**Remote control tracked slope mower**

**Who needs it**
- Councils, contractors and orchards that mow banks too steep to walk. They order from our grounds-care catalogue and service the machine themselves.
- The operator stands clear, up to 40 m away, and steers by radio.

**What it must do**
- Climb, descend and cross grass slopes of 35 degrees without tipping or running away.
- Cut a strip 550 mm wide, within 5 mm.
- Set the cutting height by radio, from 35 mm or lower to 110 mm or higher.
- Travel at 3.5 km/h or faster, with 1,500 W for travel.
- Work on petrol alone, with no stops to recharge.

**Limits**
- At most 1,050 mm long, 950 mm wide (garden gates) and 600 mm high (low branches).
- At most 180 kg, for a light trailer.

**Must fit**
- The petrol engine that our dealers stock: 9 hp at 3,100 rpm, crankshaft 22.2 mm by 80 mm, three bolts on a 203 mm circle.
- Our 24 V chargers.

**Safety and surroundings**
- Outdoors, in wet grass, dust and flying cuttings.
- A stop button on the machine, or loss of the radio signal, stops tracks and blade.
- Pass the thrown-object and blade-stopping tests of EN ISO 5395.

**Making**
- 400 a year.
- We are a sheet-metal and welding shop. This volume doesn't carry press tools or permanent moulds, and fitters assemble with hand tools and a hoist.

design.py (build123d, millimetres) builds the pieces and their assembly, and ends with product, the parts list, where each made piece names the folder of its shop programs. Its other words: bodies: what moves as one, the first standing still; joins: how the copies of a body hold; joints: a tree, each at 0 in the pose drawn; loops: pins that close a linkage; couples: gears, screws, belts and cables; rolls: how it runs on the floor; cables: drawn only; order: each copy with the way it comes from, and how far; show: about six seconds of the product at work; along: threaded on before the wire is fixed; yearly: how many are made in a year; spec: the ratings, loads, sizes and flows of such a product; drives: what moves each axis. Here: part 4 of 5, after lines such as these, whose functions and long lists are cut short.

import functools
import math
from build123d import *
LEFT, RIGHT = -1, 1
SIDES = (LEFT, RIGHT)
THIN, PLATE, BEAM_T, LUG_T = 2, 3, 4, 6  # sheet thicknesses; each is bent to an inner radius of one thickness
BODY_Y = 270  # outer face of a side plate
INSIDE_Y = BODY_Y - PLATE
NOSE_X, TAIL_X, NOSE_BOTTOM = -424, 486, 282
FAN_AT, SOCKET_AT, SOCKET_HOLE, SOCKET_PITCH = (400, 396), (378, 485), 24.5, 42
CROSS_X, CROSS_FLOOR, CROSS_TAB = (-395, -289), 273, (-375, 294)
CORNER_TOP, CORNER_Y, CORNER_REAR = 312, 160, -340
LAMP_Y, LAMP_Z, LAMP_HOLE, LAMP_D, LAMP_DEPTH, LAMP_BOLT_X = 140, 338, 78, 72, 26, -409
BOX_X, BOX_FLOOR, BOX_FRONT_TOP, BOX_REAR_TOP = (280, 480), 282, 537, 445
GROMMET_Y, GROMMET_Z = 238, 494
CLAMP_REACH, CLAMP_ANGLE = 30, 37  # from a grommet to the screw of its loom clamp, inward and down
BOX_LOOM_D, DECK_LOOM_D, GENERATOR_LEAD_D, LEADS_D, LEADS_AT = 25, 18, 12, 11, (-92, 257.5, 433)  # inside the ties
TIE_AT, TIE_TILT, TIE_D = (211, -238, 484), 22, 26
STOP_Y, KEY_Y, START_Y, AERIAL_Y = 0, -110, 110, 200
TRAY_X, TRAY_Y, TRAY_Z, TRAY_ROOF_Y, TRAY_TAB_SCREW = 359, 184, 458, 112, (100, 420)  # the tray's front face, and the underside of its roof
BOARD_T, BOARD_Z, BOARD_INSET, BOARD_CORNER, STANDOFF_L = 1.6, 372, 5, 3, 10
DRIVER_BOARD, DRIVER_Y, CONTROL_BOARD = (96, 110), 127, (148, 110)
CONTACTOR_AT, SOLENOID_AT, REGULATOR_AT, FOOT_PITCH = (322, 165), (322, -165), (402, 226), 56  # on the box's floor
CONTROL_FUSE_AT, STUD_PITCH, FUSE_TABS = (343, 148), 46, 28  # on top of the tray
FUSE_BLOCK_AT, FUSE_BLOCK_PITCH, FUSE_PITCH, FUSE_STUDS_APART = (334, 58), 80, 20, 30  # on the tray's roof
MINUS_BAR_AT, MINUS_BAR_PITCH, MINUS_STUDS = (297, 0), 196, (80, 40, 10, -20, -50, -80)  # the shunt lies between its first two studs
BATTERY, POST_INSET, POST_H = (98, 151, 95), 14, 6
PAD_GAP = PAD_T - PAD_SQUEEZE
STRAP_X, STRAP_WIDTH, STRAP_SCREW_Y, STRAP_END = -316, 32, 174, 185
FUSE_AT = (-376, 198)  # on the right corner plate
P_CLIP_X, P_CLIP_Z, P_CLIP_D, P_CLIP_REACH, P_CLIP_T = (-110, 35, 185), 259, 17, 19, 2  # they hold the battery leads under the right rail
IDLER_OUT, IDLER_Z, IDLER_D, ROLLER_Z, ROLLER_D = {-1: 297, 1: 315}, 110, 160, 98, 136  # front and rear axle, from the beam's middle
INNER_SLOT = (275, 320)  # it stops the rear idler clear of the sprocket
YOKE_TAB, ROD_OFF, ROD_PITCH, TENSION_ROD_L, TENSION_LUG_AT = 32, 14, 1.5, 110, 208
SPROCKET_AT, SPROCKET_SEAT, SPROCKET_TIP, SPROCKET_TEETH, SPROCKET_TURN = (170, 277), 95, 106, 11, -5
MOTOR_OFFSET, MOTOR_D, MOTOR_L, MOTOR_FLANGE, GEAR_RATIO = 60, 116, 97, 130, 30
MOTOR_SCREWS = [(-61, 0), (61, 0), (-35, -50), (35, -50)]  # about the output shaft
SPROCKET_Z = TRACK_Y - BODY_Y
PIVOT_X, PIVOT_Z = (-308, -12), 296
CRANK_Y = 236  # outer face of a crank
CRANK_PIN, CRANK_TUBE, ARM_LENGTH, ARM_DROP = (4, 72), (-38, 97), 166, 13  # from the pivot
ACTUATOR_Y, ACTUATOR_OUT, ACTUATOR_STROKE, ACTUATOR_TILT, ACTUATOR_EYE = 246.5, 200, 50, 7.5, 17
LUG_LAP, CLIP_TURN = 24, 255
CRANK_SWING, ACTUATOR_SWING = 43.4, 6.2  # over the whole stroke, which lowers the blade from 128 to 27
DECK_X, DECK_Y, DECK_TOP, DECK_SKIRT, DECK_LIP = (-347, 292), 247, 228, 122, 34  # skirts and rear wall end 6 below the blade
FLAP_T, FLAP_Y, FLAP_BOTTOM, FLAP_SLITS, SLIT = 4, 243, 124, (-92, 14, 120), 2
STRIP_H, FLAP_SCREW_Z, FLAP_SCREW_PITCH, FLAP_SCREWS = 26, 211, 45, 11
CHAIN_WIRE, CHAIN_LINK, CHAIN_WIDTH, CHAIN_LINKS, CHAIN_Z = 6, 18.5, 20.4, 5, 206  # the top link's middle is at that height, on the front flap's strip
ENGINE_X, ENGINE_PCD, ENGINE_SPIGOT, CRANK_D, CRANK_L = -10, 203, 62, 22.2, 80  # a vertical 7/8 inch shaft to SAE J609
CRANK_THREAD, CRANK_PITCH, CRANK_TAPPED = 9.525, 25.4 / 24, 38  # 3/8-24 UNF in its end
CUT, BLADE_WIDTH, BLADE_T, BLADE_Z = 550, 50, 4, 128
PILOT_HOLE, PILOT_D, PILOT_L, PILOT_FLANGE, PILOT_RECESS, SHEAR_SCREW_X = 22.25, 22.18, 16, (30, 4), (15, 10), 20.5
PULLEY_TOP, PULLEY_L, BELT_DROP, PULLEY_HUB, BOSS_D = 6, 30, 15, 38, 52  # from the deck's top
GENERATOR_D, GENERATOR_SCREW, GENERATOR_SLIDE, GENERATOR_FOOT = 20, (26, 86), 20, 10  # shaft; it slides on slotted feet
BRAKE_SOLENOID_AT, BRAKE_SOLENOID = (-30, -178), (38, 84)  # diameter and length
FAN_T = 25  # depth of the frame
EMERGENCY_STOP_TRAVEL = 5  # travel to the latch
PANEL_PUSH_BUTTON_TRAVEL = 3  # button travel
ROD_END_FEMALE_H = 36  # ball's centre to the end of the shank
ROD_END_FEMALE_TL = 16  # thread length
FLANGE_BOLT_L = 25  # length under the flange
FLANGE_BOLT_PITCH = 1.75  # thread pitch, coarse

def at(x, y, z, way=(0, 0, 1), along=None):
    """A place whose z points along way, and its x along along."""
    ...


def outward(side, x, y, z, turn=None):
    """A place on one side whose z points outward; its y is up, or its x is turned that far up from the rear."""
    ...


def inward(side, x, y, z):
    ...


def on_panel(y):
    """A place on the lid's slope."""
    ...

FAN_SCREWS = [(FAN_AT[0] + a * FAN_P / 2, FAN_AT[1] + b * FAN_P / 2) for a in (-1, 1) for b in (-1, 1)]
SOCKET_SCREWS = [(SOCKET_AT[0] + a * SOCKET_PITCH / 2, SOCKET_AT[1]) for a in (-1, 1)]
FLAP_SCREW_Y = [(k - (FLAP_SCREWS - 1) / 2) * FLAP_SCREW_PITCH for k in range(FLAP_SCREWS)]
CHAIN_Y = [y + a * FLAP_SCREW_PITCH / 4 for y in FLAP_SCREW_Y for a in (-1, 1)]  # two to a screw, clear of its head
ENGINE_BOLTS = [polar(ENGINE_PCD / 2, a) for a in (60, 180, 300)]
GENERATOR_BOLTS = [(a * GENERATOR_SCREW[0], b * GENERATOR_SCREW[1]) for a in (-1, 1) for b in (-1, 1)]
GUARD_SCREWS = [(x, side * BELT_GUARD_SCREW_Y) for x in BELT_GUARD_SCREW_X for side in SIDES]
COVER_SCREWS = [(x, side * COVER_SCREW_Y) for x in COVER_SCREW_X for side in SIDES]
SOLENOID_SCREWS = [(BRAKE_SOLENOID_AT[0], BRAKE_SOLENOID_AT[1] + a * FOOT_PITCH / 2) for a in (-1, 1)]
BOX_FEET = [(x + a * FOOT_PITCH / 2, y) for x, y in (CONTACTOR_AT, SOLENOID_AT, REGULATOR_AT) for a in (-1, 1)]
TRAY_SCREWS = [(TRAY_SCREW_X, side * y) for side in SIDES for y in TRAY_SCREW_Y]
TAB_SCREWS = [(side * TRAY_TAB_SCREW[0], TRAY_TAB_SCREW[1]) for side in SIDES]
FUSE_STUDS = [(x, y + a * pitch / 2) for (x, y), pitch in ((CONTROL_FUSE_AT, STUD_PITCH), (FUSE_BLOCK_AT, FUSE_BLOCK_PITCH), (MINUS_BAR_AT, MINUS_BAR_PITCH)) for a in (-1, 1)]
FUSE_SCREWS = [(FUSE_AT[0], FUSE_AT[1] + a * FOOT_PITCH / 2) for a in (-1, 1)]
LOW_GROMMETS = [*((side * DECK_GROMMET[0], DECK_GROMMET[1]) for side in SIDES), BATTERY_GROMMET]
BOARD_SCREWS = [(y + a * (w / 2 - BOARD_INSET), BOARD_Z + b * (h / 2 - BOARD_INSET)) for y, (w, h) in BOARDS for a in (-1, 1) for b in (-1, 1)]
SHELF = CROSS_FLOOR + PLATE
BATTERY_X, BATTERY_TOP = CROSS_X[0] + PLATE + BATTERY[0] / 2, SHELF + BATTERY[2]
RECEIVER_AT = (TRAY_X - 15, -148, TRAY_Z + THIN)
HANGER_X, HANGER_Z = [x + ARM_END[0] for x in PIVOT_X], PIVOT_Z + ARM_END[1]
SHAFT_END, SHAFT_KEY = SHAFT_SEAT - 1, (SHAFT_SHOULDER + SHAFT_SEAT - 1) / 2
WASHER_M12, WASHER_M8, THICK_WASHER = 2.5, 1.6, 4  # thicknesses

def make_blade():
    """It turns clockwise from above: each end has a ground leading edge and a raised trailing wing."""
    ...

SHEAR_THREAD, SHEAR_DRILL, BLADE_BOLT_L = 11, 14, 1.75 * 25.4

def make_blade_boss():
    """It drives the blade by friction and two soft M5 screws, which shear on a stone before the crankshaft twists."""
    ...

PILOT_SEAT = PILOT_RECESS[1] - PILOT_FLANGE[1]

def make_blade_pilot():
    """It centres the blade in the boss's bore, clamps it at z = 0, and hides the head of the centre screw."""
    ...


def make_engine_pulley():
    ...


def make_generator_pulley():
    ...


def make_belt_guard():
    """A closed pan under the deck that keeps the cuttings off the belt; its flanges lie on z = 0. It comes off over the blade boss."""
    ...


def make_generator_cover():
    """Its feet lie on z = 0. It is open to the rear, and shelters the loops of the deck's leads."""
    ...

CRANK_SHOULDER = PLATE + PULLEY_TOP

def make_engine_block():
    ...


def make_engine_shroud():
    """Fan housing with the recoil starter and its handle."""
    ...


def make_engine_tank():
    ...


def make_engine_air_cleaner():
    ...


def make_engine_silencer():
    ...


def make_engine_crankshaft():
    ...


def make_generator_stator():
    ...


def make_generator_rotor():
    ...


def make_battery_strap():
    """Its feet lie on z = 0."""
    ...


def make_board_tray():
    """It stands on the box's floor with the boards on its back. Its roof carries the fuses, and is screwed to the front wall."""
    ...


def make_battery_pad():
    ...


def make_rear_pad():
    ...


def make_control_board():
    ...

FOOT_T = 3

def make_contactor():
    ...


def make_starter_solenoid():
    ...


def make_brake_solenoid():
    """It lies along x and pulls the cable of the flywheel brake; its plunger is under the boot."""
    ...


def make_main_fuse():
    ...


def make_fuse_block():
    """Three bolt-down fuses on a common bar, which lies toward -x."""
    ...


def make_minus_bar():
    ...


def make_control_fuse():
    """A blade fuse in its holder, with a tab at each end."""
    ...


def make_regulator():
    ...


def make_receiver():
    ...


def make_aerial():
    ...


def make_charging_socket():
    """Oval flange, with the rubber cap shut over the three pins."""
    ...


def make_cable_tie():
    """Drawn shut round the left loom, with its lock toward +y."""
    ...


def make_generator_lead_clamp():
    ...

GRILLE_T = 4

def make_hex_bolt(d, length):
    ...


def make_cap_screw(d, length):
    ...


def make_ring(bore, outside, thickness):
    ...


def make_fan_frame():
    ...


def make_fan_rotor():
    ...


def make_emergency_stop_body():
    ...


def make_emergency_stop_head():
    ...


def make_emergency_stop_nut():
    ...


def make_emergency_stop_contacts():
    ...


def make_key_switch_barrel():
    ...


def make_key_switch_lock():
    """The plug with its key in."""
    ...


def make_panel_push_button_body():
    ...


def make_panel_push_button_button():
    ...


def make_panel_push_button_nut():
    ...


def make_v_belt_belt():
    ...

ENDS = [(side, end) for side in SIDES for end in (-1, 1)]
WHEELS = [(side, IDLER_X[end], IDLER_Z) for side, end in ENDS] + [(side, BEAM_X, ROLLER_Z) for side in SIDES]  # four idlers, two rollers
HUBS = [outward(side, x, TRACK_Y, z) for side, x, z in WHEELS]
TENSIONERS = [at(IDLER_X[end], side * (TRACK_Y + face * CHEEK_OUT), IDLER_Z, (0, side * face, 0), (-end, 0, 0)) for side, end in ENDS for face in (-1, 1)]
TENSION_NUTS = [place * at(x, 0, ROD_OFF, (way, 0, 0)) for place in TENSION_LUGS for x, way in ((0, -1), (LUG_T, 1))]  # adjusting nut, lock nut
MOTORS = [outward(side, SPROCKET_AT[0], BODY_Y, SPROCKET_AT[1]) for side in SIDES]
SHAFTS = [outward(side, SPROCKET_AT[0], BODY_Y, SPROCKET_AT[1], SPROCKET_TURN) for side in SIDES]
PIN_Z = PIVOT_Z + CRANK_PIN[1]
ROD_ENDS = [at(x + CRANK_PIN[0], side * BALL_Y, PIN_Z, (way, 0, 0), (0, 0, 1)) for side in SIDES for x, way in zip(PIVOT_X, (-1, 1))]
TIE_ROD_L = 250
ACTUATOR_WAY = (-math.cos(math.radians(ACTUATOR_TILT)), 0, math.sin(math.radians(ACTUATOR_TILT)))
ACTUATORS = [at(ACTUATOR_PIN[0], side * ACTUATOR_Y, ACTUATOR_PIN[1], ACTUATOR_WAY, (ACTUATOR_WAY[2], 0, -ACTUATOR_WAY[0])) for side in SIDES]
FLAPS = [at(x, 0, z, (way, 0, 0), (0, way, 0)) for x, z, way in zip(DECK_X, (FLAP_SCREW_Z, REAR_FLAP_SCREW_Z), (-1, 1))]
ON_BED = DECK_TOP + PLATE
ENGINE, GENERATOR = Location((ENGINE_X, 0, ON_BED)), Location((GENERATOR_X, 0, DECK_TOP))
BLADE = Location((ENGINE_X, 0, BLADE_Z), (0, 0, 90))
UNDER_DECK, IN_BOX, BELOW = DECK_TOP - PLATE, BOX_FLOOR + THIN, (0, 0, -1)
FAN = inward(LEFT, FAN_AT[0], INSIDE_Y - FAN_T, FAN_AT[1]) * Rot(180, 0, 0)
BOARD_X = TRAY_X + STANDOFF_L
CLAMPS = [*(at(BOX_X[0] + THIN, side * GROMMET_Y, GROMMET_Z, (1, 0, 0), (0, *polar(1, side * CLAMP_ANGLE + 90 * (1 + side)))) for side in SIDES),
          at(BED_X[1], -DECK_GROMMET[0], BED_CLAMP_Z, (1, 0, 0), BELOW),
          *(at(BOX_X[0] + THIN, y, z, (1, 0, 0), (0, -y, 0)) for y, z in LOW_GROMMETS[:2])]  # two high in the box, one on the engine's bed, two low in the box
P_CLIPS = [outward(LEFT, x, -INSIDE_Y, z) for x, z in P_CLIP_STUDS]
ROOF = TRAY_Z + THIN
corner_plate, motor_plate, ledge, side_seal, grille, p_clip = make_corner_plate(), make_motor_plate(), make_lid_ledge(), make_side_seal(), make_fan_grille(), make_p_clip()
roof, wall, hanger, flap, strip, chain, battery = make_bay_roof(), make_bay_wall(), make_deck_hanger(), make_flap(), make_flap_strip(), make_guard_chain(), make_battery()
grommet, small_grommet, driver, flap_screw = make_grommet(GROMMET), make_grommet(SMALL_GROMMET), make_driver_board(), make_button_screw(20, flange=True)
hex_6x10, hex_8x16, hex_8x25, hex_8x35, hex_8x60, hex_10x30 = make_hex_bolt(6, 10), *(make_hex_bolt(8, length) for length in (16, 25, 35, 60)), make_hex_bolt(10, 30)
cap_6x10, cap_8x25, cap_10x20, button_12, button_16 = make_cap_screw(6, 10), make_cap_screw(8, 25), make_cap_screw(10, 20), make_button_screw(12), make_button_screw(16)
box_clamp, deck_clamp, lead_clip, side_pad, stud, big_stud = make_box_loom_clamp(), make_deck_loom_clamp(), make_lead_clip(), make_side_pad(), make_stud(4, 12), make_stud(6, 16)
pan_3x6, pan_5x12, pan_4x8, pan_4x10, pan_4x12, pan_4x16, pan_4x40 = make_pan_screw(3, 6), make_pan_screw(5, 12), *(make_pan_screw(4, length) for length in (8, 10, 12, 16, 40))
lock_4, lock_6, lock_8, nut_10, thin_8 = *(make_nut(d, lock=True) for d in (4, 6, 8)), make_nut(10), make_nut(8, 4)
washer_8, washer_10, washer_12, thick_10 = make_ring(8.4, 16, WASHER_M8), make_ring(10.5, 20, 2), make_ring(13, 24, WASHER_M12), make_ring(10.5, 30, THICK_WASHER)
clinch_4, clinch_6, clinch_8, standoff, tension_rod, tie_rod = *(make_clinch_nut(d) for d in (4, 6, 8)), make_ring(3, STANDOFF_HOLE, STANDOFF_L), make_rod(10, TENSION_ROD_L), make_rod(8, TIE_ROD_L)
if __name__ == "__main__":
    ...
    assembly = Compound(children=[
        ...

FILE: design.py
        *[place * clinch_6 for place in [at(x, y, DECK_TOP) for x, y in GUARD_SCREWS] + [at(x, y, UNDER_DECK, BELOW) for x, y in COVER_SCREWS + SOLENOID_SCREWS]],  # Deck nut
        *[place * button_12 for place in [at(x, y, UNDER_DECK - THIN, BELOW) for x, y in GUARD_SCREWS] + [at(x, y, DECK_TOP + THIN) for x, y in COVER_SCREWS]],  # Deck screw with thread lock
        *[place * flap for place in FLAPS],  # Flap
        *[place * Pos(0, 0, FLAP_T) * strip for place in FLAPS],  # Flap strip
        *[Pos(DECK_X[0] - FLAP_T - PLATE - CHAIN_WIDTH / 2, y, CHAIN_Z) * chain for y in CHAIN_Y],  # Guard chain
        *[place * Pos(y, 0, FLAP_T + PLATE) * flap_screw for place in FLAPS for y in FLAP_SCREW_Y],  # Flap screw
        *[place * at(y, 0, -PLATE, BELOW) * lock_6 for place in FLAPS for y in FLAP_SCREW_Y],  # Flap nut
        ENGINE * make_engine_block(),  # Engine block-1
        ENGINE * make_engine_shroud(),  # Engine shroud-1
        ENGINE * make_engine_tank(),  # Engine fuel tank-1
        ENGINE * make_engine_air_cleaner(),  # Engine air cleaner-1
        ENGINE * make_engine_silencer(),  # Engine silencer-1
        ENGINE * make_engine_crankshaft(),  # Engine crankshaft-1
        *[ENGINE * at(x, y, -2 * PLATE, BELOW) * washer_10 for x, y in ENGINE_BOLTS],  # Engine washer
        *[ENGINE * at(x, y, -2 * PLATE - 2, BELOW) * hex_10x30 for x, y in ENGINE_BOLTS],  # Engine bolt with thread lock
        GENERATOR * make_generator_stator(),  # Generator stator-1
        GENERATOR * make_generator_rotor(),  # Generator rotor-1
        *[GENERATOR * at(x, y, -PLATE, BELOW) * clinch_8 for x, y in GENERATOR_BOLTS],  # Generator nut
        *[GENERATOR * at(x, y, GENERATOR_FOOT) * washer_8 for x, y in GENERATOR_BOLTS],  # Generator washer
        *[GENERATOR * at(x, y, GENERATOR_FOOT + WASHER_M8) * hex_8x25 for x, y in GENERATOR_BOLTS],  # Generator bolt with thread lock
        ENGINE * Pos(0, 0, -CRANK_SHOULDER) * make_engine_pulley(),  # Engine pulley-1
        GENERATOR * Pos(0, 0, -PULLEY_TOP) * make_generator_pulley(),  # Generator pulley-1
        GENERATOR * at(0, 0, -PULLEY_TOP - PULLEY_L, BELOW) * make_ring(8.4, 23, THICK_WASHER),  # Pulley washer-1
        GENERATOR * at(0, 0, -PULLEY_TOP - PULLEY_L - THICK_WASHER, BELOW) * make_hex_bolt(8, 20),  # Pulley bolt with thread lock-1
        Location((ENGINE_X, 0, DECK_TOP - BELT_DROP)) * make_v_belt_belt(),  # V-belt-1
        Location((0, 0, UNDER_DECK)) * make_belt_guard(),  # Belt guard-1
        Location((ENGINE_X, 0, BLADE_Z + BLADE_T)) * make_blade_boss(),  # Blade boss-1
        BLADE * make_blade(),  # Blade-1
        BLADE * make_blade_pilot(),  # Blade pilot-1
        BLADE * at(0, 0, PILOT_SEAT, BELOW) * make_cap_screw(CRANK_THREAD, BLADE_BOLT_L),  # Blade centre bolt with thread lock-1
        *[BLADE * at(a * SHEAR_SCREW_X, 0, 0, BELOW) * pan_5x12 for a in (-1, 1)],  # Shear screw with thread lock
        Location((0, 0, DECK_TOP)) * make_generator_cover(),  # Generator cover-1
        Location((*BRAKE_SOLENOID_AT, ON_BED)) * make_brake_solenoid(),  # Brake solenoid-1
        *[at(x, y, ON_BED + FOOT_T) * button_16 for x, y in SOLENOID_SCREWS],  # Solenoid screw with thread lock
        *[Location((BATTERY_X, side * BATTERY[1] / 2, SHELF)) * battery for side in SIDES],  # Battery
        Location((STRAP_X, 0, SHELF)) * make_battery_strap(),  # Battery strap-1
        Location((STRAP_X, 0, BATTERY_TOP + PAD_GAP)) * make_battery_pad(),  # Battery pad-1
        *[outward(side, STRAP_X, BATTERY[1] + PAD_GAP, SHELF + BATTERY[2] / 2) * side_pad for side in SIDES],  # Side pad
        at(CROSS_X[1] - PLATE, 0, SHELF + BATTERY[2] / 2, (-1, 0, 0)) * make_rear_pad(),  # Rear pad-1
        *[at(STRAP_X, side * STRAP_SCREW_Y, CROSS_FLOOR, BELOW) * clinch_6 for side in SIDES],  # Strap nut
        *[at(STRAP_X, side * STRAP_SCREW_Y, SHELF + THIN) * button_12 for side in SIDES],  # Strap screw with thread lock
        Location((*FUSE_AT, CORNER_TOP)) * make_main_fuse(),  # Main fuse-1
        *[at(x, y, CORNER_TOP + FOOT_T) * pan_4x8 for x, y in FUSE_SCREWS],  # Fuse screw with thread lock
        *[place * Pos(0, 0, -PLATE) * big_stud for place in P_CLIPS],  # Clip stud
        *[place * p_clip for place in P_CLIPS],  # P-clip
        *[place * Pos(0, 0, P_CLIP_T) * lock_6 for place in P_CLIPS],  # Clip nut

        Location() * make_board_tray(),  # Board tray-1
        *[place * clinch_6 for place in [at(x, y, IN_BOX + THIN) for x, y in TRAY_SCREWS] + [at(BOX_X[0] + 2 * THIN, y, z, (1, 0, 0)) for y, z in TAB_SCREWS]],  # Tray nut
        *[place * button_12 for place in [at(x, y, BOX_FLOOR, BELOW) for x, y in TRAY_SCREWS] + [at(BOX_X[0], y, z, (-1, 0, 0)) for y, z in TAB_SCREWS]],  # Tray screw with thread lock
        *[at(x, y, BOX_FLOOR, BELOW) * button_16 for x, y in BOX_FEET],  # Box screw
        *[at(x, y, IN_BOX + FOOT_T) * lock_6 for x, y in BOX_FEET],  # Box nut
        *[at(TRAY_X, y, z, (1, 0, 0)) * standoff for y, z in BOARD_SCREWS],  # Standoff
        *[at(BOARD_X, side * DRIVER_Y, BOARD_Z, (1, 0, 0)) * driver for side in SIDES],  # Motor driver board
        at(BOARD_X, 0, BOARD_Z, (1, 0, 0)) * make_control_board(),  # Control board-1
        *[at(BOARD_X + BOARD_T, y, z, (1, 0, 0)) * pan_3x6 for y, z in BOARD_SCREWS],  # Board screw with thread lock
        Location((*CONTACTOR_AT, IN_BOX)) * make_contactor(),  # Contactor-1
        Location((*SOLENOID_AT, IN_BOX)) * make_starter_solenoid(),  # Starter solenoid-1
        Location((*REGULATOR_AT, IN_BOX)) * make_regulator(),  # Charge regulator-1
        *[at(x, y, TRAY_Z) * stud for x, y in FUSE_STUDS],  # Fuse stud
        Location((*CONTROL_FUSE_AT, ROOF)) * make_control_fuse(),  # Control fuse-1
        Location((*FUSE_BLOCK_AT, ROOF)) * make_fuse_block(),  # Fuse block-1
        Location((*MINUS_BAR_AT, ROOF)) * make_minus_bar(),  # Minus bar-1
        *[at(x, y, ROOF + FOOT_T) * lock_4 for x, y in FUSE_STUDS],  # Fuse nut
        Location(RECEIVER_AT) * make_receiver(),  # Radio receiver-1
        on_panel(AERIAL_Y) * make_aerial(),  # Aerial-1
        on_panel(AERIAL_Y) * at(0, 0, -THIN, BELOW) * lock_6,  # Aerial nut-1
        *[at(BOX_X[0], side * GROMMET_Y, GROMMET_Z, (-1, 0, 0)) * grommet for side in SIDES],  # Grommet
        *[at(BOX_X[0], y, z, (-1, 0, 0)) * small_grommet for y, z in LOW_GROMMETS],  # Small grommet
        *[place * box_clamp for place in CLAMPS[:2]],  # Box loom clamp
        *[place * deck_clamp for place in CLAMPS[2:4]],  # Deck loom clamp
        CLAMPS[4] * make_generator_lead_clamp(),  # Generator lead clamp-1
        *[place * at(CLAMP_REACH, 0, -wall, BELOW) * pan_4x12 for place, wall in zip(CLAMPS, (THIN, THIN, PLATE, THIN, THIN))],  # Clamp screw
        *[place * Pos(CLAMP_REACH, 0, FOOT_T) * lock_4 for place in CLAMPS],  # Clamp nut
        *[inward(side, LEADS_AT[0], INSIDE_Y, LEADS_AT[2]) * lead_clip for side in SIDES],  # Lead clip
        Location(TIE_AT) * Rot(0, 90 - TIE_TILT, 130) * make_cable_tie(),  # Cable tie-1
        outward(LEFT, SOCKET_AT[0], BODY_Y, SOCKET_AT[1]) * make_charging_socket(),  # Charging socket-1
        *[outward(LEFT, x, BODY_Y + PLATE, z) * pan_4x16 for x, z in SOCKET_SCREWS],  # Socket screw
        *[inward(LEFT, x, INSIDE_Y, z) * lock_4 for x, z in SOCKET_SCREWS],  # Socket nut
        *[place * grille for place in (outward(LEFT, FAN_AT[0], BODY_Y, FAN_AT[1]), outward(LEFT, FAN_AT[0], -INSIDE_Y, FAN_AT[1]))],  # Fan grille
        *[outward(RIGHT, x, BODY_Y, z) * pan_4x16 for x, z in FAN_SCREWS],  # Outlet screw
        *[inward(RIGHT, x, INSIDE_Y - GRILLE_T, z) * lock_4 for x, z in FAN_SCREWS],  # Outlet nut
        FAN * make_fan_frame(),  # Fan frame-1
        FAN * make_fan_rotor(),  # Fan rotor-1
        *[outward(LEFT, x, BODY_Y + GRILLE_T, z) * pan_4x40 for x, z in FAN_SCREWS],  # Fan screw
        *[inward(LEFT, x, INSIDE_Y - FAN_T, z) * lock_4 for x, z in FAN_SCREWS],  # Fan nut
        on_panel(STOP_Y) * make_emergency_stop_body(),  # Emergency stop body-1
        on_panel(STOP_Y) * make_emergency_stop_head(),  # Emergency stop head-1
        on_panel(STOP_Y) * make_emergency_stop_nut(),  # Emergency stop nut-1
        on_panel(STOP_Y) * make_emergency_stop_contacts(),  # Emergency stop contacts-1
        on_panel(KEY_Y) * make_key_switch_barrel(),  # Key switch barrel-1
        on_panel(KEY_Y) * make_key_switch_lock(),  # Key switch lock-1
        on_panel(KEY_Y) * make_panel_push_button_nut(),  # Key switch nut-1
        on_panel(START_Y) * make_panel_push_button_body(),  # Start button body-1
        on_panel(START_Y) * make_panel_push_button_button(),  # Start button-1
        on_panel(START_Y) * make_panel_push_button_nut(),  # Start button nut-1
    ])


# ---------------------------------------------------------------- product

YELLOW, BLACK, ZINC, GILT = "#eebb12 paint", "#1c1c1e paint", "zinc steel", "#b9a36c zinc steel"
STEEL = "mild steel S235"
GEARMOTOR = "geared dc motor 24 V 750 W 3000 rpm, planetary and spur gearbox 30:1, spring brake 6 N m, with suppression capacitors"
ACTUATOR = "electric linear actuator 24 V, 1500 N, 6 mm/s, stroke 50, with end switches"
PETROL = "single-cylinder vertical-shaft petrol engine 224 cc, 6.6 kW (9 hp), 3100 rpm, with 24 V starter, automatic choke, spark arrester and cable-worked flywheel brake"
DYNAMO = "permanent-magnet generator 28 V 1500 W, on slotted feet"
LAMP = "round LED work lamp 72 mm, 24 V 9 W, IP67"
MESH = "expanded steel mesh 0.8 mm, cut to size"
BALL_BEARING = "sealed ball bearing 6005-2RS, 25 x 47 x 12"
ROD_END = "female rod end M8, right-hand, bore 8, 10 kN"
STOP = "emergency stop button 22 mm, 30 mm head, twist release, 2 NC"
KEY_SWITCH = "panel key switch 22 mm, 2 positions, maintained, 1 NO, 24 V 10 A"
START = "panel push button 22 mm, momentary, flush, 1 changeover, 5 A"
AXIAL_FAN = "axial fan 92 x 92 x 25, 24 V, 87 m3/h"
X, Y, Z = [1, 0, 0], [0, 1, 0], [0, 0, 1]
PANEL_WAY = list(on_panel(0).z_axis.direction)
FORWARD, REARWARD, UNDER_PANEL = (-1, 0, 0), X, [-v for v in PANEL_WAY]
SIDE_NAMES = ("left", "right")
WHEEL_NAMES = ["left front idler", "left rear idler", "right front idler", "right rear idler", "left roller", "right roller"]
AXLE_NAMES = [name.replace("idler", "tensioner") for name in WHEEL_NAMES[:4]]
WHEEL_COPIES = ["Idler-1", "Idler-2", "Idler-3", "Idler-4", "Roller-1", "Roller-2"]
MOTOR_PARTS = ("Gearmotor gear case", "Gearmotor can", "Gearmotor end bell with brake", "Gearmotor armature", "Gearmotor shaft")
ACTUATOR_PARTS = ("Actuator housing", "Actuator motor", "Actuator motor cap", "Actuator wiper")
ENGINE_PARTS = ["Engine block-1", "Engine shroud-1", "Engine fuel tank-1", "Engine air cleaner-1", "Engine silencer-1"]
DECK_SCREW, SPROCKET_SCREW, ENGINE_BOLT, GENERATOR_BOLT, AXLE_BOLT, BLADE_BOLT, SHEAR_SCREW, SOLENOID_SCREW, TRAY_SCREW = (
    f"{name} with thread lock" for name in ("Deck screw", "Sprocket screw", "Engine bolt", "Generator bolt", "Axle bolt", "Blade centre bolt", "Shear screw", "Solenoid screw", "Tray screw"))


def made(name, finish, material=STEEL):
    return {name: {"folder": name.lower().replace(" ", "_"), "material": material, "finish": finish}}


def unit(name, material, finish, grams, *threads, **more):
    return {"bought": name, "material": material, "finish": finish, "grams": grams, **({"threads": list(threads)} if threads else {}), **more}


def thread(male, d, start, end, pitch=None):
    return {"male": male, "d": d, "pitch": pitch or {6: 1, 8: 1.25, 10: 1.5, 12: 1.75}[d], "from": list(start), "to": list(end)}


def some(name, *numbers):
    return [f"{name}-{n}" for n in numbers]


def span(name, first, last):
    return some(name, *range(first, last + 1))


def put(copies, way=None, travel=None, **more):
    return {"put": [copies] if isinstance(copies, str) else copies, **({"from": list(way), "travel": travel} if way else {}), **more}


def group(name, *steps):
    return {"group": name, "steps": list(steps)}


def hinge(name, on, point, axis=Y, **more):
    return {"name": name, "type": "hinge", "on": on, "moves": name, "at": list(point), "axis": list(axis), **more}


def slide(name, on, point, axis, limits, **more):
    return {"name": name, "type": "slide", "on": on, "moves": name, "at": list(point), "axis": list(axis), "range": limits, **more}


def screw(name, on, place, pitch, turn):
    return {**hinge(name, on, place.position, place.z_axis.direction, range=[0, turn]), "type": "screw", "pitch": pitch}


def tensioner_joints(k):
    """An end axle slides once its two bolts are slackened and its four nuts are run back from their lugs."""
    end, name = ENDS[k][1], AXLE_NAMES[k]
    limits = [limit - IDLER_OUT[end] for limit in INNER_SLOT]
    screws = [*(screw(f"axle bolt {n}", name, TENSIONERS[n - 1], FLANGE_BOLT_PITCH, 180) for n in (2 * k + 1, 2 * k + 2)),
              *(screw(f"tension nut {n}", name, TENSION_NUTS[n - 1], ROD_PITCH, (abs(limits[1 - n % 2]) + 1) / ROD_PITCH * 360) for n in range(4 * k + 1, 4 * k + 5))]
    return [slide(name, "chassis", HUBS[k].position, (end, 0, 0), limits, after={s["name"]: s["range"][1] for s in screws}, holds_by=[f"Tension nut-{4 * k + 3}", f"Tension lug-{2 * k + 2}"]), *screws]


def by_side(names, travel, sign=1):
    """Two steps: the first half of the copies comes from the left and the second from the right; sign -1 turns both ways round."""
    half = len(names) // 2
    return [put(names[:half], (0, -sign, 0), travel), put(names[half:], (0, sign, 0), travel)]


def side_frame(k, side):
    """One side of the chassis, welded in its jig."""
    out, n = (0, side, 0), k + 1
    return group(f"{SIDE_NAMES[k]} side frame",
                 put(f"{SIDE_NAMES[k].title()} side plate-1"), *(put(f"{part}-{n}", (0, -side, 0), 40) for part in ("Side rail", "Corner plate", "Motor plate", "Lid ledge", "Outer actuator lug", "Inner actuator lug")),
                 group(f"{SIDE_NAMES[k]} beam", put(f"Track beam-{n}"), put(f"Inner cheek-{n}", BELOW, 80),
                       put(some("Tension lug", 4 * n - 2, 4 * n), out, 40), put(some("Tension lug", 4 * n - 3, 4 * n - 1), (0, -side, 0), 60)),
                 put(f"@{SIDE_NAMES[k]} beam", out, 40), put([f"Front gusset-{n}", f"Rear gusset-{n}"], out, 140))


def wheel_steps(k):
    side, n = WHEELS[k][0], k + 1
    out, back = (0, side, 0), (0, -side, 0)
    steps = [group(WHEEL_NAMES[k], put(WHEEL_COPIES[k]),
                   *(step for m, way in ((2 * n - 1, back), (2 * n, out)) for step in (put([f"Bearing outer ring-{m}", f"Bearing inner ring-{m}"], way, 30), put(f"Wheel spacer-{m}", way, 40)))),
             put(f"@{WHEEL_NAMES[k]}", BELOW, 130), put(f"Wheel axle-{n}", out, 130)]
    for t in (2 * n - 1, 2 * n) if k < 4 else ():
        way = (ENDS[k][1], 0, 0)
        steps += [group(f"tensioner {t}", put(f"Tension yoke-{t}"), put(f"Tension rod-{t}", (-way[0], 0, 0), 20), put(f"Tension nut-{2 * t - 1}", (-way[0], 0, 0), 70)),
                  put(f"@tensioner {t}", way, 180), put(f"Tension nut-{2 * t}", (-way[0], 0, 0), 55)]
    return steps + [put(f"{AXLE_BOLT}-{2 * n - 1}", back, 60), put(f"{AXLE_BOLT}-{2 * n}", out, 40)]


def drive_steps(k, side):
    out, n = (0, side, 0), k + 1
    return [put([f"{part}-{n}" for part in MOTOR_PARTS], out, 240), put(span("Gearmotor screw with thread lock", 4 * n - 3, 4 * n), (0, -side, 0), 120),
            put(f"Sprocket key-{n}", (math.cos(math.radians(SPROCKET_TURN)), 0, math.sin(math.radians(SPROCKET_TURN))), 20),
            put(f"Sprocket-{n}", out, 90), put(f"Sprocket washer-{n}", out, 40), put(f"{SPROCKET_SCREW}-{n}", out, 40)]


def link_steps(k, side):
    """Actuator and tie rod of one side."""
    out, back, n = (0, side, 0), (0, -side, 0), k + 1
    return [put([f"{part}-{n}" for part in (*ACTUATOR_PARTS, "Actuator rod")], Z, 250), put(f"Eye sleeve-{n}", out, 40),
            put(f"Actuator pin-{n}", back, 40), put(f"Actuator pin clip-{n}", (-math.cos(math.radians(CLIP_TURN)), 0, -math.sin(math.radians(CLIP_TURN))), 30),
            put(f"Front crank bolt-{n}", out, 80), put(some("Crank washer", 2 * n - 1, 2 * n), back, 40),
            group(f"{SIDE_NAMES[k]} tie rod", put(f"Tie rod-{n}"), put(f"Tie rod nut-{2 * n - 1}", (-1, 0, 0), 30), put(f"Tie rod nut-{2 * n}", X, 30),
                  put([f"Rod end-{2 * n - 1}", f"Rod end ball-{2 * n - 1}"], (-1, 0, 0), 30), put([f"Rod end-{2 * n}", f"Rod end ball-{2 * n}"], X, 30)),
            put(f"@{SIDE_NAMES[k]} tie rod", back, 45), put(some("Crank nut", 2 * n - 1, 2 * n), back, 30)]


PIECES = {
    **made("Left side plate", YELLOW), **made("Right side plate", YELLOW), **made("Side rail", YELLOW), **made("Cross member", YELLOW),
    **made("Corner plate", YELLOW), **made("Motor plate", YELLOW), **made("Rear tie", YELLOW), **made("Lid ledge", YELLOW),
    **made("Track beam", YELLOW), **made("Inner cheek", YELLOW), **made("Front gusset", YELLOW), **made("Rear gusset", YELLOW),
    **made("Tension lug", YELLOW), **made("Inner actuator lug", YELLOW), **made("Outer actuator lug", YELLOW), **made("Rear box", YELLOW), **made("Box lid", YELLOW),
    **made("Hood", YELLOW), **made("Hood rib", YELLOW), **made("Battery strap", BLACK), **made("Board tray", BLACK),
    **made("Idler", ZINC, "ductile iron"), **made("Roller", ZINC, "ductile iron"), **made("Sprocket", BLACK, "ductile iron"),
    **made("Wheel axle", ZINC, "steel C45"), **made("Wheel spacer", ZINC, "steel C45"), **made("Tension yoke", BLACK),
    **made("Front crank", BLACK), **made("Rear crank", BLACK), **made("Crank ear", BLACK), **made("Ear bridge", BLACK), **made("Cross tube", BLACK),
    **made("Pivot pin", GILT, "steel C45"), **made("Hanger pin", GILT, "steel C45"), **made("Eye sleeve", ZINC, "steel C45"),
    **made("Deck", BLACK), **made("Engine bed", BLACK), **made("Bay roof", BLACK), **made("Bay wall", BLACK), **made("Deck hanger", BLACK),
    **made("Flap", "black rubber", "rubber EPDM"), **made("Flap strip", BLACK), **made("Belt guard", BLACK), **made("Generator cover", BLACK),
    **made("Blade", "blackened steel", "alloy steel 42CrMo4"), **made("Blade boss", ZINC, "steel C45"), **made("Blade pilot", ZINC, "steel C45"),
    **made("Engine pulley", ZINC, "steel C45"), **made("Generator pulley", ZINC, "steel C45"),
    **made("Motor driver board", "green", "FR4"), **made("Control board", "green", "FR4"),
    "Left vent mesh": unit(MESH, "steel", "#c99a16 paint", 130), "Middle vent mesh": unit(MESH, "steel", "#c99a16 paint", 60), "Right vent mesh": unit(MESH, "steel", "#c99a16 paint", 130),
    "Headlight housing": unit(LAMP, "aluminium", "aluminium", 170, thread(False, 8, (0, NOSE_BOTTOM + THIN - LAMP_Z, NOSE_X - LAMP_BOLT_X), (0, NOSE_BOTTOM + THIN - LAMP_Z + 18, NOSE_X - LAMP_BOLT_X))),
    "Headlight reflector": unit(LAMP, "PC", "chrome", 25), "Headlight lens": unit(LAMP, "PC", "clear", 15),
    "Track": unit("endless rubber track 140 x 60 x 32, with steel cords, core bars and 64 screw-in steel spikes", "rubber", "#2b2b2d rubber", 8800),
    "Bearing inner ring": unit(BALL_BEARING, "bearing steel", "steel", 26), "Bearing outer ring": unit(BALL_BEARING, "bearing steel", "steel", 54),
    AXLE_BOLT: unit("hex flange bolt M12 x 25, class 8.8, zinc plated, DIN 6921", "steel, class 8.8", GILT, 46, thread(True, 12, (0, 0, -3.5), (0, 0, -FLANGE_BOLT_L))),
    "Tension rod": {"bought": f"ROD M10x{TENSION_ROD_L}", "finish": "blackened steel"}, "Tension nut": {"bought": "ISO4032 M10", "finish": "blackened steel"},
    "Gearmotor gear case": unit(GEARMOTOR, "aluminium", "aluminium", 2000, *(thread(False, 8, (u, v, 0), (u, v, 20)) for u, v in MOTOR_SCREWS)),
    "Gearmotor can": unit(GEARMOTOR, "steel", "#232a33 paint", 1700), "Gearmotor end bell with brake": unit(GEARMOTOR, "aluminium", "aluminium", 700),
    "Gearmotor armature": unit(GEARMOTOR, "steel and copper", "copper", 2000),
    "Gearmotor shaft": unit(GEARMOTOR, "steel", "steel", 1100, thread(False, 10, (0, 0, SHAFT_END), (0, 0, SHAFT_END - 22))),
    "Gearmotor screw with thread lock": {"bought": "ISO4762 M8x25"},
    "Sprocket key": unit("parallel key DIN6885 A 8 x 7 x 40, steel C45", "steel C45", "bright steel", 17),
    "Crankshaft key": unit("square key 3/16 x 1 inch with round ends, ANSI B17.1", "steel C45", "bright steel", 4.3),
    "Generator key": unit("parallel key DIN6885 A 6 x 6 x 25, steel C45", "steel C45", "bright steel", 6.7),
    "Sprocket washer": unit("thick washer 10.5 x 30 x 4", "hardened steel", "blackened steel", 19), SPROCKET_SCREW: {"bought": "ISO4762 M10x20", "finish": ZINC},
    "Crank bush": unit("flanged composite bush 12 x 14 x 7, flange 20", "mild steel strip with sintered bronze and PTFE lining", "tin-plated steel", 3.4),
    "Pin washer": {"bought": "ISO7089 M12"}, "Pin clip": {"bought": "DIN6799 9"},
    "Rod end": unit(ROD_END, "zinc steel", GILT, 33, thread(False, 8, (0, 0, -ROD_END_FEMALE_H), (0, 0, ROD_END_FEMALE_TL - ROD_END_FEMALE_H))),
    "Rod end ball": unit(ROD_END, "bearing steel", "chrome", 10), "Tie rod": {"bought": f"ROD M8x{TIE_ROD_L}"}, "Tie rod nut": {"bought": "ISO4035 M8"},
    "Front crank bolt": unit("hexagon bolt with plain shank ISO 4014 M8 x 60", "steel, class 8.8", "blackened steel", 29, thread(True, 8, (0, 0, -38), (0, 0, -60))),
    "Rear crank bolt": unit("hexagon bolt with plain shank DIN 931 M8 x 35", "steel, class 8.8", "blackened steel", 19, thread(True, 8, (0, 0, -13), (0, 0, -35))),
    "Crank washer": {"bought": "ISO7089 M8"}, "Crank nut": {"bought": "ISO7040 M8"},
    "Actuator housing": unit(ACTUATOR, "aluminium and zinc", "aluminium", 400), "Actuator motor": unit(ACTUATOR, "steel", "#33404d paint", 260),
    "Actuator motor cap": unit(ACTUATOR, "steel", ZINC, 20), "Actuator wiper": unit(ACTUATOR, "PA6", "black plastic", 15), "Actuator rod": unit(ACTUATOR, "stainless steel", "stainless steel", 200),
    "Actuator pin": unit("clevis pin ISO2341 B 8 x 32, 2 mm cross hole, zinc-plated", "free-cutting steel", ZINC, 16),
    "Actuator pin clip": unit("R-clip 2 mm, for 8 to 10 mm pin, DIN11024, zinc-plated", "spring steel", ZINC, 2.4, flexible=True),
    "Engine block": unit(PETROL, "cast aluminium", "aluminium", 8600, *(thread(False, 10, (x, y, 0), (x, y, 26)) for x, y in ENGINE_BOLTS)),
    "Engine shroud": unit(PETROL, "PP", "black plastic", 1300), "Engine fuel tank": unit(PETROL, "HDPE", "black plastic", 450),
    "Engine air cleaner": unit(PETROL, "PP", "black plastic", 400), "Engine silencer": unit(PETROL, "pressed steel", "black paint", 950),
    "Engine crankshaft": unit(PETROL, "forged steel", "steel", 4600, thread(False, CRANK_THREAD, (0, 0, -CRANK_L), (0, 0, CRANK_TAPPED - CRANK_L), CRANK_PITCH)),
    "Engine washer": {"bought": "ISO7089 M10"}, ENGINE_BOLT: {"bought": "ISO4017 M10x30"},
    "Brake solenoid": unit("dual-coil pull solenoid 24 V, 90 N over 25 mm, holding 0.4 A, with cable stop", "steel and copper", ZINC, 700), SOLENOID_SCREW: {"bought": "ISO7380 M6x16"},
    "Generator stator": unit(DYNAMO, "aluminium, steel and copper", "aluminium", 3200),
    "Generator rotor": unit(DYNAMO, "steel", "steel", 1700, thread(False, 8, (0, 0, 1 - PULLEY_TOP - PULLEY_L), (0, 0, 21 - PULLEY_TOP - PULLEY_L))),
    "Generator nut": unit("self-clinching nut M8, for a hole of 10.5", "hardened steel", ZINC, 3.5, thread(False, 8, (0, 0, -0.9), (0, 0, 5.5))),
    "Generator washer": {"bought": "ISO7089 M8"}, GENERATOR_BOLT: {"bought": "ISO4017 M8x25"},
    "Pulley washer": unit("thick washer DIN 6340 M8, 23 x 4", "hardened steel", ZINC, 11), "Pulley bolt with thread lock": {"bought": "ISO4017 M8x20"},
    "V-belt": unit("cogged narrow V-belt XPZ 637, 9.7 x 8", "rubber", "black rubber", 40, flexible=True),
    BLADE_BOLT: unit("socket cap screw 3/8-24 UNF x 1 3/4 inch, ASME B18.3", "alloy steel", ZINC, 33, thread(True, CRANK_THREAD, (0, 0, -12), (0, 0, -BLADE_BOLT_L), CRANK_PITCH)),
    SHEAR_SCREW: {"bought": "ISO7045 M5x12"},
    "Guard chain": unit("short-link steel chain 6 x 18.5, five links", "mild steel", BLACK, 75),
    "Deck nut": {"bought": "CLINCH M6"}, DECK_SCREW: {"bought": "ISO7380 M6x12"}, "Flap nut": {"bought": "ISO7040 M6"},
    "Flap screw": unit("flanged button head screw ISO 7380-2 M6 x 20", "steel, class 10.9", ZINC, 5.8, thread(True, 6, (0, 0, 0), (0, 0, -20))),
    "Hood screw with thread lock": {"bought": "ISO4762 M6x10", "finish": ZINC}, "Nose bolt with thread lock": {"bought": "ISO4017 M6x10", "finish": GILT}, "Headlight bolt with thread lock": {"bought": "ISO4017 M8x16"},
    "Lid nut": {"bought": "CLINCH M4"}, "Lid screw with thread lock": {"bought": "ISO7045 M4x10"}, "Tray nut": {"bought": "CLINCH M6"}, TRAY_SCREW: {"bought": "ISO7380 M6x12"}, "Box screw": {"bought": "ISO7380 M6x16"}, "Box nut": {"bought": "ISO7040 M6"},
    "Standoff": {"bought": "STANDOFF M3x10"}, "Board screw with thread lock": {"bought": "ISO7045 M3x6"},
    "Battery": unit("sealed deep-cycle lead battery 12 V 15 Ah, 151 x 98 x 95, M5 terminals", "lead in ABS", "dark grey plastic", 4400),
    "Strap nut": {"bought": "CLINCH M6"}, "Strap screw with thread lock": {"bought": "ISO7380 M6x12"}, "Fuse screw with thread lock": {"bought": "ISO7045 M4x8"},
    "P-clip": unit("rubber-lined P-clip 17 x 15, DIN 3016", "zinc steel and EPDM", ZINC, 11), "Clip stud": {"bought": "STUD M6x16"}, "Clip nut": {"bought": "ISO7040 M6"},
    "Rear pad": unit("self-adhesive closed-cell foam tape 15 x 3", "foam", "black foam", 2),
    "Side seal": unit("self-adhesive closed-cell foam tape 15 x 5", "foam", "black foam", 3), "Rear seal": unit("self-adhesive closed-cell foam tape 15 x 3", "foam", "black foam", 3),
    "Battery pad": unit("self-adhesive foam tape 20 x 10", "foam", "black foam", 9), "Side pad": unit("self-adhesive foam tape 20 x 10", "foam", "black foam", 3),
    "Charge regulator": unit("three-phase rectifier and charge regulator 27.6 V 55 A, with a battery current limit of 4.5 A by shunt", "aluminium", "aluminium", 450),
    "Starter solenoid": unit("starter solenoid switch, coil 24 V, 100 A", "steel and copper", GILT, 180),
    "Contactor": unit("dc contactor, coil 24 V, 150 A", "steel and copper", "black plastic", 350),
    "Main fuse": unit("bolt-down fuse 100 A 32 V in its holder", "PA6", "black plastic", 45),
    "Fuse block": unit("fuse block with three bolt-down fuses 50 A 32 V", "PA6", "black plastic", 110),
    "Minus bar": unit("minus bus bar 150 A with shunt, six studs M6", "PA6 and copper", "black plastic", 160),
    "Control fuse": unit("blade fuse 15 A 32 V in its holder", "PA6", "black plastic", 14), "Fuse stud": {"bought": "STUD M4x12"}, "Fuse nut": {"bought": "ISO10511 M4"},
    "Box loom clamp": unit("cable tie 4.8 x 200 on a screw-on saddle", "PA6", "black plastic", 2.5), "Deck loom clamp": unit("cable tie 4.8 x 160 on a screw-on saddle", "PA6", "black plastic", 2.5),
    "Generator lead clamp": unit("cable tie 4.8 x 120 on a screw-on saddle", "PA6", "black plastic", 2.5),
    "Clamp screw": {"bought": "ISO7045 M4x12"}, "Clamp nut": {"bought": "ISO10511 M4"}, "Lead clip": unit("cable tie 3.6 x 140 on a self-adhesive base 19 x 19", "PA6", "white plastic", 1.2),
    "Radio receiver": unit("radio control receiver 2.4 GHz, 8 channels, 5 V, with fail-safe", "ABS", "black plastic", 15),
    "Aerial": unit("stub aerial 2.4 GHz with bulkhead socket", "TPE", "black plastic", 12, thread(True, 6, (0, 0, 0), (0, 0, -12))), "Aerial nut": {"bought": "ISO7040 M6"},
    "Grommet": unit("push-in rubber grommet for a 30 mm hole, bore 24, 2 mm panel", "rubber", "black rubber", 4.2, flexible=True),
    "Small grommet": unit("push-in rubber grommet for a 22 mm hole, bore 17, 2 mm panel", "rubber", "black rubber", 2.6, flexible=True),
    "Cable tie": unit("cable tie 3.6 x 140", "PA6", "white plastic", 0.6, flexible=True),
    "Charging socket": unit("flanged charging socket 24 V 5 A, three pins, with cap", "PA6", "black plastic", 25),
    "Socket screw": {"bought": "ISO7045 M4x16"}, "Socket nut": {"bought": "ISO10511 M4"}, "Fan screw": {"bought": "ISO7045 M4x40"}, "Fan nut": {"bought": "ISO10511 M4"},
    "Fan grille": unit("fan grille with filter, 92 mm", "PP", "black plastic", 25), "Outlet screw": {"bought": "ISO7045 M4x16"}, "Outlet nut": {"bought": "ISO10511 M4"},
    "Fan frame": unit(AXIAL_FAN, "pbt, glass-filled", "black plastic", 50), "Fan rotor": unit(AXIAL_FAN, "pbt, glass-filled, on a steel ring magnet", "dark grey plastic", 34),
    "Emergency stop body": unit(STOP, "pa6", "black plastic", 14, thread(True, 22, (0, 0, -13), (0, 0, -0.5), 1.5)), "Emergency stop head": unit(STOP, "pa6", "red plastic", 9),
    "Emergency stop nut": unit(STOP, "pa6", "grey plastic", 4, thread(False, 22, (0, 0, -8), (0, 0, -2), 1.5)), "Emergency stop contacts": unit(STOP, "pa6", "grey plastic", 28),
    "Key switch barrel": unit(KEY_SWITCH, "zinc alloy", "chrome", 45, thread(True, 22, (0, 0, 0), (0, 0, -16), 1)), "Key switch lock": unit(KEY_SWITCH, "zinc alloy", "chrome", 24),
    "Key switch nut": unit(KEY_SWITCH, "nickel brass", "nickel", 5, thread(False, 22, (0, 0, -2), (0, 0, -5), 1)),
    "Start button body": unit(START, "stainless steel 304", "stainless steel", 29, thread(True, 22, (0, 0, 0), (0, 0, -16), 1)), "Start button": unit(START, "stainless steel 304", "stainless steel", 5),
    "Start button nut": unit(START, "nickel brass", "nickel", 5, thread(False, 22, (0, 0, -2), (0, 0, -5), 1)),
}

BODIES = {
    "chassis": ["Left side plate-1"],
    **{name: [copy, *some("Bearing outer ring", 2 * k + 1, 2 * k + 2)] for k, (name, copy) in enumerate(zip(WHEEL_NAMES, WHEEL_COPIES))},
    **{name: [f"Wheel axle-{k + 1}", *(f"{part}-{2 * k + n}" for part in ("Wheel spacer", "Bearing inner ring", "Tension yoke", "Tension rod") for n in (1, 2))] for k, name in enumerate(AXLE_NAMES)},
    **{f"axle bolt {n}": [f"{AXLE_BOLT}-{n}"] for n in range(1, 9)},
    **{f"tension nut {n}": [f"Tension nut-{n}"] for n in range(1, 17)},
    "front cranks": ["Cross tube-1", *(f"{part}-{n}" for part in ("Front crank", "Crank ear", "Ear bridge", "Eye sleeve", "Front crank bolt") for n in (1, 2)), *some("Crank bush", 1, 3, 5, 7),
                     *(f"{part}-{n}" for part in ("Crank washer", "Crank nut", "Rod end ball") for n in (1, 3))],
    "deck": ["Deck-1", "Engine bed-1", *ENGINE_PARTS, "Generator stator-1", "V-belt-1", "Belt guard-1", "Generator cover-1", "Brake solenoid-1", *some(SOLENOID_SCREW, 1, 2),
             "Deck loom clamp-1", "Clamp screw-3", "Clamp nut-3", *span("Generator nut", 1, 4),
             *(f"{part}-{n}" for part in ("Bay roof", "Bay wall", "Flap", "Flap strip") for n in (1, 2)), *span("Deck hanger", 1, 4), *span("Hanger pin", 1, 4), *span("Pin washer", 5, 8), *span("Pin clip", 5, 8),
             *span("Deck nut", 1, 10), *span(DECK_SCREW, 1, 8), *span("Flap screw", 1, 2 * FLAP_SCREWS), *span("Flap nut", 1, 2 * FLAP_SCREWS), *span("Guard chain", 1, 2 * FLAP_SCREWS),
             *span("Engine washer", 1, 3), *span(ENGINE_BOLT, 1, 3), *span("Generator washer", 1, 4), *span(GENERATOR_BOLT, 1, 4)],
    "blade": ["Engine crankshaft-1", "Engine pulley-1", "Blade boss-1", "Blade-1", "Blade pilot-1", f"{BLADE_BOLT}-1", *some(SHEAR_SCREW, 1, 2), *some("Crankshaft key", 1, 2)],
    "generator": ["Generator rotor-1", "Generator pulley-1", "Generator key-1", "Pulley washer-1", "Pulley bolt with thread lock-1"],
    "fan": ["Fan rotor-1"], "stop button": ["Emergency stop head-1"], "start button": ["Start button-1"], "key": ["Key switch lock-1"],
}
JOINTS = [
    *(joint for k in range(4) for joint in tensioner_joints(k)),
    *(hinge(name, on, hub.position) for name, on, hub in zip(WHEEL_NAMES, AXLE_NAMES + ["chassis"] * 2, HUBS)),
    hinge("front cranks", "chassis", (PIVOT_X[0], 0, PIVOT_Z), range=[0, CRANK_SWING]),
    hinge("deck", "front cranks", (HANGER_X[0], 0, HANGER_Z), range=[-CRANK_SWING, 0]),
    hinge("blade", "deck", ENGINE.position, BELOW), hinge("generator", "deck", GENERATOR.position, BELOW), hinge("fan", "chassis", FAN.position),
    slide("stop button", "chassis", on_panel(STOP_Y).position, UNDER_PANEL, [0, EMERGENCY_STOP_TRAVEL]), slide("start button", "chassis", on_panel(START_Y).position, UNDER_PANEL, [0, PANEL_PUSH_BUTTON_TRAVEL]),
    hinge("key", "chassis", on_panel(KEY_Y).position, UNDER_PANEL, range=[0, 90]),
]
LOOPS, COUPLES, DRIVES = [], [{"follows": "generator", "drive": "blade", "between": ["Generator pulley-1", "Engine pulley-1"], "belt": "V-belt-1"}], []
JOINS = [  # the welds are MIG fillets, and the mesh is tacked; clips and grommets spring into their grooves and holes
    *([copy, f"{s} side plate-1", "weld"] for copy in ("Cross member-1", "Rear box-1", "Rear tie-1") for s in ("Left", "Right")), ["Engine bed-1", "Deck-1", "weld"],
    *([f"Guard chain-{n}", "Flap strip-1", "weld"] for n in range(1, 2 * FLAP_SCREWS + 1)),
    *([f"{s} vent mesh-1", "Hood-1", "weld"] for s in ("Left", "Middle", "Right")),
    *([f"Tension lug-{n}", f"{'Inner cheek' if n % 2 else 'Track beam'}-{(n + 3) // 4}", "weld"] for n in range(1, 9)),
    *([f"Tension rod-{n}", f"Tension yoke-{n}", "weld"] for n in range(1, 9)),
    *([f"{lug} actuator lug-{n}", f"Side rail-{n}", "weld"] for lug in ("Inner", "Outer") for n in (1, 2)), *([f"Deck hanger-{n}", "Deck-1", "weld"] for n in range(1, 5)),
    *([f"Bearing outer ring-{n}", WHEEL_COPIES[(n - 1) // 2], "press"] for n in range(1, 13)),
    *([f"Crank bush-{n}", f"{'Front' if n % 2 else 'Rear'} crank-{(n - 1) % 4 // 2 + 1}", "press"] for n in range(1, 9)),
    *([f"Pin clip-{n}", f"{'Pivot' if n < 5 else 'Hanger'} pin-{(n - 1) % 4 + 1}", "snap"] for n in range(1, 9)),
    *([nut, "Deck-1", "press"] for nut in span("Deck nut", 1, 10) + span("Generator nut", 1, 4)), *([nut, "Rear box-1", "press"] for nut in span("Lid nut", 1, 6)),
    *([nut, "Board tray-1", "press"] for nut in span("Tray nut", 1, 6) + span("Standoff", 1, 12) + span("Fuse stud", 1, 6)),
    *([nut, "Cross member-1", "press"] for nut in some("Strap nut", 1, 2)), *([stud, "Right side plate-1", "press"] for stud in span("Clip stud", 1, 3)),
    *([grommet, "Rear box-1", "snap"] for grommet in some("Grommet", 1, 2) + span("Small grommet", 1, 3)),
    # pads, seals and clips are self-adhesive, and the receiver sits on double-sided foam tape
    *([copy, "Battery strap-1", "glue"] for copy in ("Battery pad-1", "Side pad-1", "Side pad-2")), *([f"Side seal-{n}", f"Lid ledge-{n}", "glue"] for n in (1, 2)),
    ["Rear pad-1", "Cross member-1", "glue"], ["Rear seal-1", "Rear box-1", "glue"], ["Radio receiver-1", "Board tray-1", "glue"], ["Lead clip-1", "Left side plate-1", "glue"], ["Lead clip-2", "Right side plate-1", "glue"],
]
for k, (side, s) in enumerate(zip(SIDES, SIDE_NAMES)):
    n, plate = k + 1, f"{s.title()} side plate-1"
    BODIES |= {f"{s} sprocket": [f"{part}-{n}" for part in ("Gearmotor shaft", "Sprocket", "Sprocket key", "Sprocket washer", SPROCKET_SCREW)], f"{s} armature": [f"Gearmotor armature-{n}"],
               f"{s} rear crank": [f"Rear crank-{n}", f"Rear crank bolt-{n}", *some("Crank bush", 2 * n, 2 * n + 4), *(f"{part}-{2 * n}" for part in ("Crank washer", "Crank nut", "Rod end ball"))],
               f"{s} tie rod": [f"Tie rod-{n}", *some("Rod end", 2 * n - 1, 2 * n), *some("Tie rod nut", 2 * n - 1, 2 * n)],
               f"{s} actuator": [f"{part}-{n}" for part in ACTUATOR_PARTS], f"{s} lift": [f"Actuator rod-{n}"]}
    JOINTS += [hinge(f"{s} sprocket", "chassis", (SHAFTS[k] * Pos(0, 0, SPROCKET_Z)).position, (0, -1, 0)), hinge(f"{s} armature", "chassis", (MOTORS[k] * Pos(0, MOTOR_OFFSET, 0)).position, (0, -1, 0)),
               hinge(f"{s} rear crank", "chassis", (PIVOT_X[1], side * (CRANK_Y - LUG_T / 2), PIVOT_Z), range=[0, CRANK_SWING]),
               hinge(f"{s} tie rod", "front cranks", ROD_ENDS[2 * k].position, range=[-CRANK_SWING, 0]), hinge(f"{s} actuator", "chassis", ACTUATORS[k].position, range=[-ACTUATOR_SWING, 1]),
               slide(f"{s} lift", f"{s} actuator", ACTUATORS[k].position, ACTUATOR_WAY, [-ACTUATOR_STROKE, 0])]
    LOOPS += [{"between": [f"{s} lift", "front cranks"], "at": [PIVOT_X[0] + CRANK_PIN[0], side * ACTUATOR_Y, PIN_Z], "axis": Y},
              {"between": [f"{s} tie rod", f"{s} rear crank"], "at": list(ROD_ENDS[2 * k + 1].position), "axis": Y},
              {"between": ["deck", f"{s} rear crank"], "at": [HANGER_X[1], side * (CRANK_Y - LUG_T / 2), HANGER_Z], "axis": Y}]
    COUPLES += [{"follows": f"{s} armature", "drive": f"{s} sprocket", "ratio": -GEAR_RATIO, "between": [f"Gearmotor armature-{n}", f"Gearmotor shaft-{n}"], "unit": True},
                *({"follows": WHEEL_NAMES[w], "drive": f"{s} sprocket", "between": [WHEEL_COPIES[w], f"Sprocket-{n}"], "belt": f"Track-{n}"} for w in (2 * k, 2 * k + 1, 4 + k))]
    # A slope of 40 degrees asks 60 N m of each sprocket; the motor gives 2.4 N m through 30 to 1 at 85 %, and its brake holds 180 N m there
    # A lift has no brake of its own: its screw locks itself. The cross tube ties the two lifts, and the controller runs them as one axis
    DRIVES += [{"joint": f"{s} sprocket", "by": [f"Gearmotor can-{n}", f"Gearmotor armature-{n}"], "rated": 60, "peak": 90, "speed": 600, "brake": True},
               {"joint": f"{s} lift", "by": [f"Actuator housing-{n}", f"Actuator rod-{n}"], "rated": 1500, "peak": 1500, "speed": 6, "brake": True}]
    JOINS += [[f"{part}-{n}", other, "weld"] for part, other in (
        ("Side rail", plate), ("Side rail", "Cross member-1"), ("Corner plate", plate), ("Corner plate", f"Side rail-{n}"), ("Corner plate", "Cross member-1"), ("Lid ledge", plate),
        ("Motor plate", plate), ("Motor plate", f"Side rail-{n}"), ("Track beam", plate), ("Inner cheek", f"Track beam-{n}"), ("Front gusset", plate), ("Front gusset", f"Track beam-{n}"), ("Rear gusset", plate),
        ("Rear gusset", f"Track beam-{n}"), ("Hood rib", "Hood-1"), ("Front crank", "Cross tube-1"), ("Crank ear", "Cross tube-1"), ("Ear bridge", f"Front crank-{n}"),
        ("Ear bridge", f"Crank ear-{n}"), ("Bay roof", "Deck-1"), ("Bay wall", f"Bay roof-{n}"))] + [[f"Actuator pin clip-{n}", f"Actuator pin-{n}", "snap"]]
DRIVES += [{"joint": "blade", "by": ["Engine block-1", "Engine crankshaft-1"], "rated": 14, "peak": 20, "speed": 18600, "brake": True}]  # the 9 hp are its peak

# Each welded group is powder coated before anything is pressed or screwed to it. Tracks and belt are not wound: they are levered on
# with the idlers and the generator slid in, and then tightened. The leads are laid before the ties, the lid and the hood go on
ORDER = [
    side_frame(0, LEFT), put("@left side frame"), put(["Cross member-1", "Rear box-1", "Rear tie-1"], Y, 40), side_frame(1, RIGHT), put("@right side frame", Y, 60),

    put(span("Lid nut", 1, 3), REARWARD, 10), put(span("Lid nut", 4, 6), FORWARD, 10), put(some("Strap nut", 1, 2), BELOW, 10), put(span("Clip stud", 1, 3), Y, 20),
    put(some("Grommet", 1, 2) + span("Small grommet", 1, 3), FORWARD, 15), put(some("Clamp screw", 1, 2, 4, 5), FORWARD, 20),
    put([*some("Box loom clamp", 1, 2), "Deck loom clamp-2", "Generator lead clamp-1"], REARWARD, 20), put(some("Clamp nut", 1, 2, 4, 5), REARWARD, 20),
    put(span("P-clip", 1, 3), (0, -1, 0), 30), put(span("Clip nut", 1, 3), (0, -1, 0), 30), *by_side(some("Lead clip", 1, 2), 20, -1),
    put("Main fuse-1", Z, 40), put(some("Fuse screw with thread lock", 1, 2), Z, 40), put("Rear pad-1", FORWARD, 20), put("Battery-1", Z, 120), put("Battery-2", Z, 120),
    group("battery strap", put("Battery strap-1"), put("Battery pad-1", BELOW, 10), *by_side(some("Side pad", 1, 2), 15, -1)),
    put("@battery strap", Z, 120), put(some("Strap screw with thread lock", 1, 2), Z, 120),
    *(step for k in range(6) for step in wheel_steps(k)), *drive_steps(0, LEFT), *drive_steps(1, RIGHT),
    group("front cranks", put("Cross tube-1"), *by_side(some("Front crank", 1, 2), 50), *by_side(some("Ear bridge", 1, 2), 40), *by_side(some("Crank ear", 1, 2), 20),
          *by_side(some("Crank bush", 1, 3), 15), *by_side(some("Crank bush", 5, 7), 15, -1)),
    put("@front cranks", Z, 300),
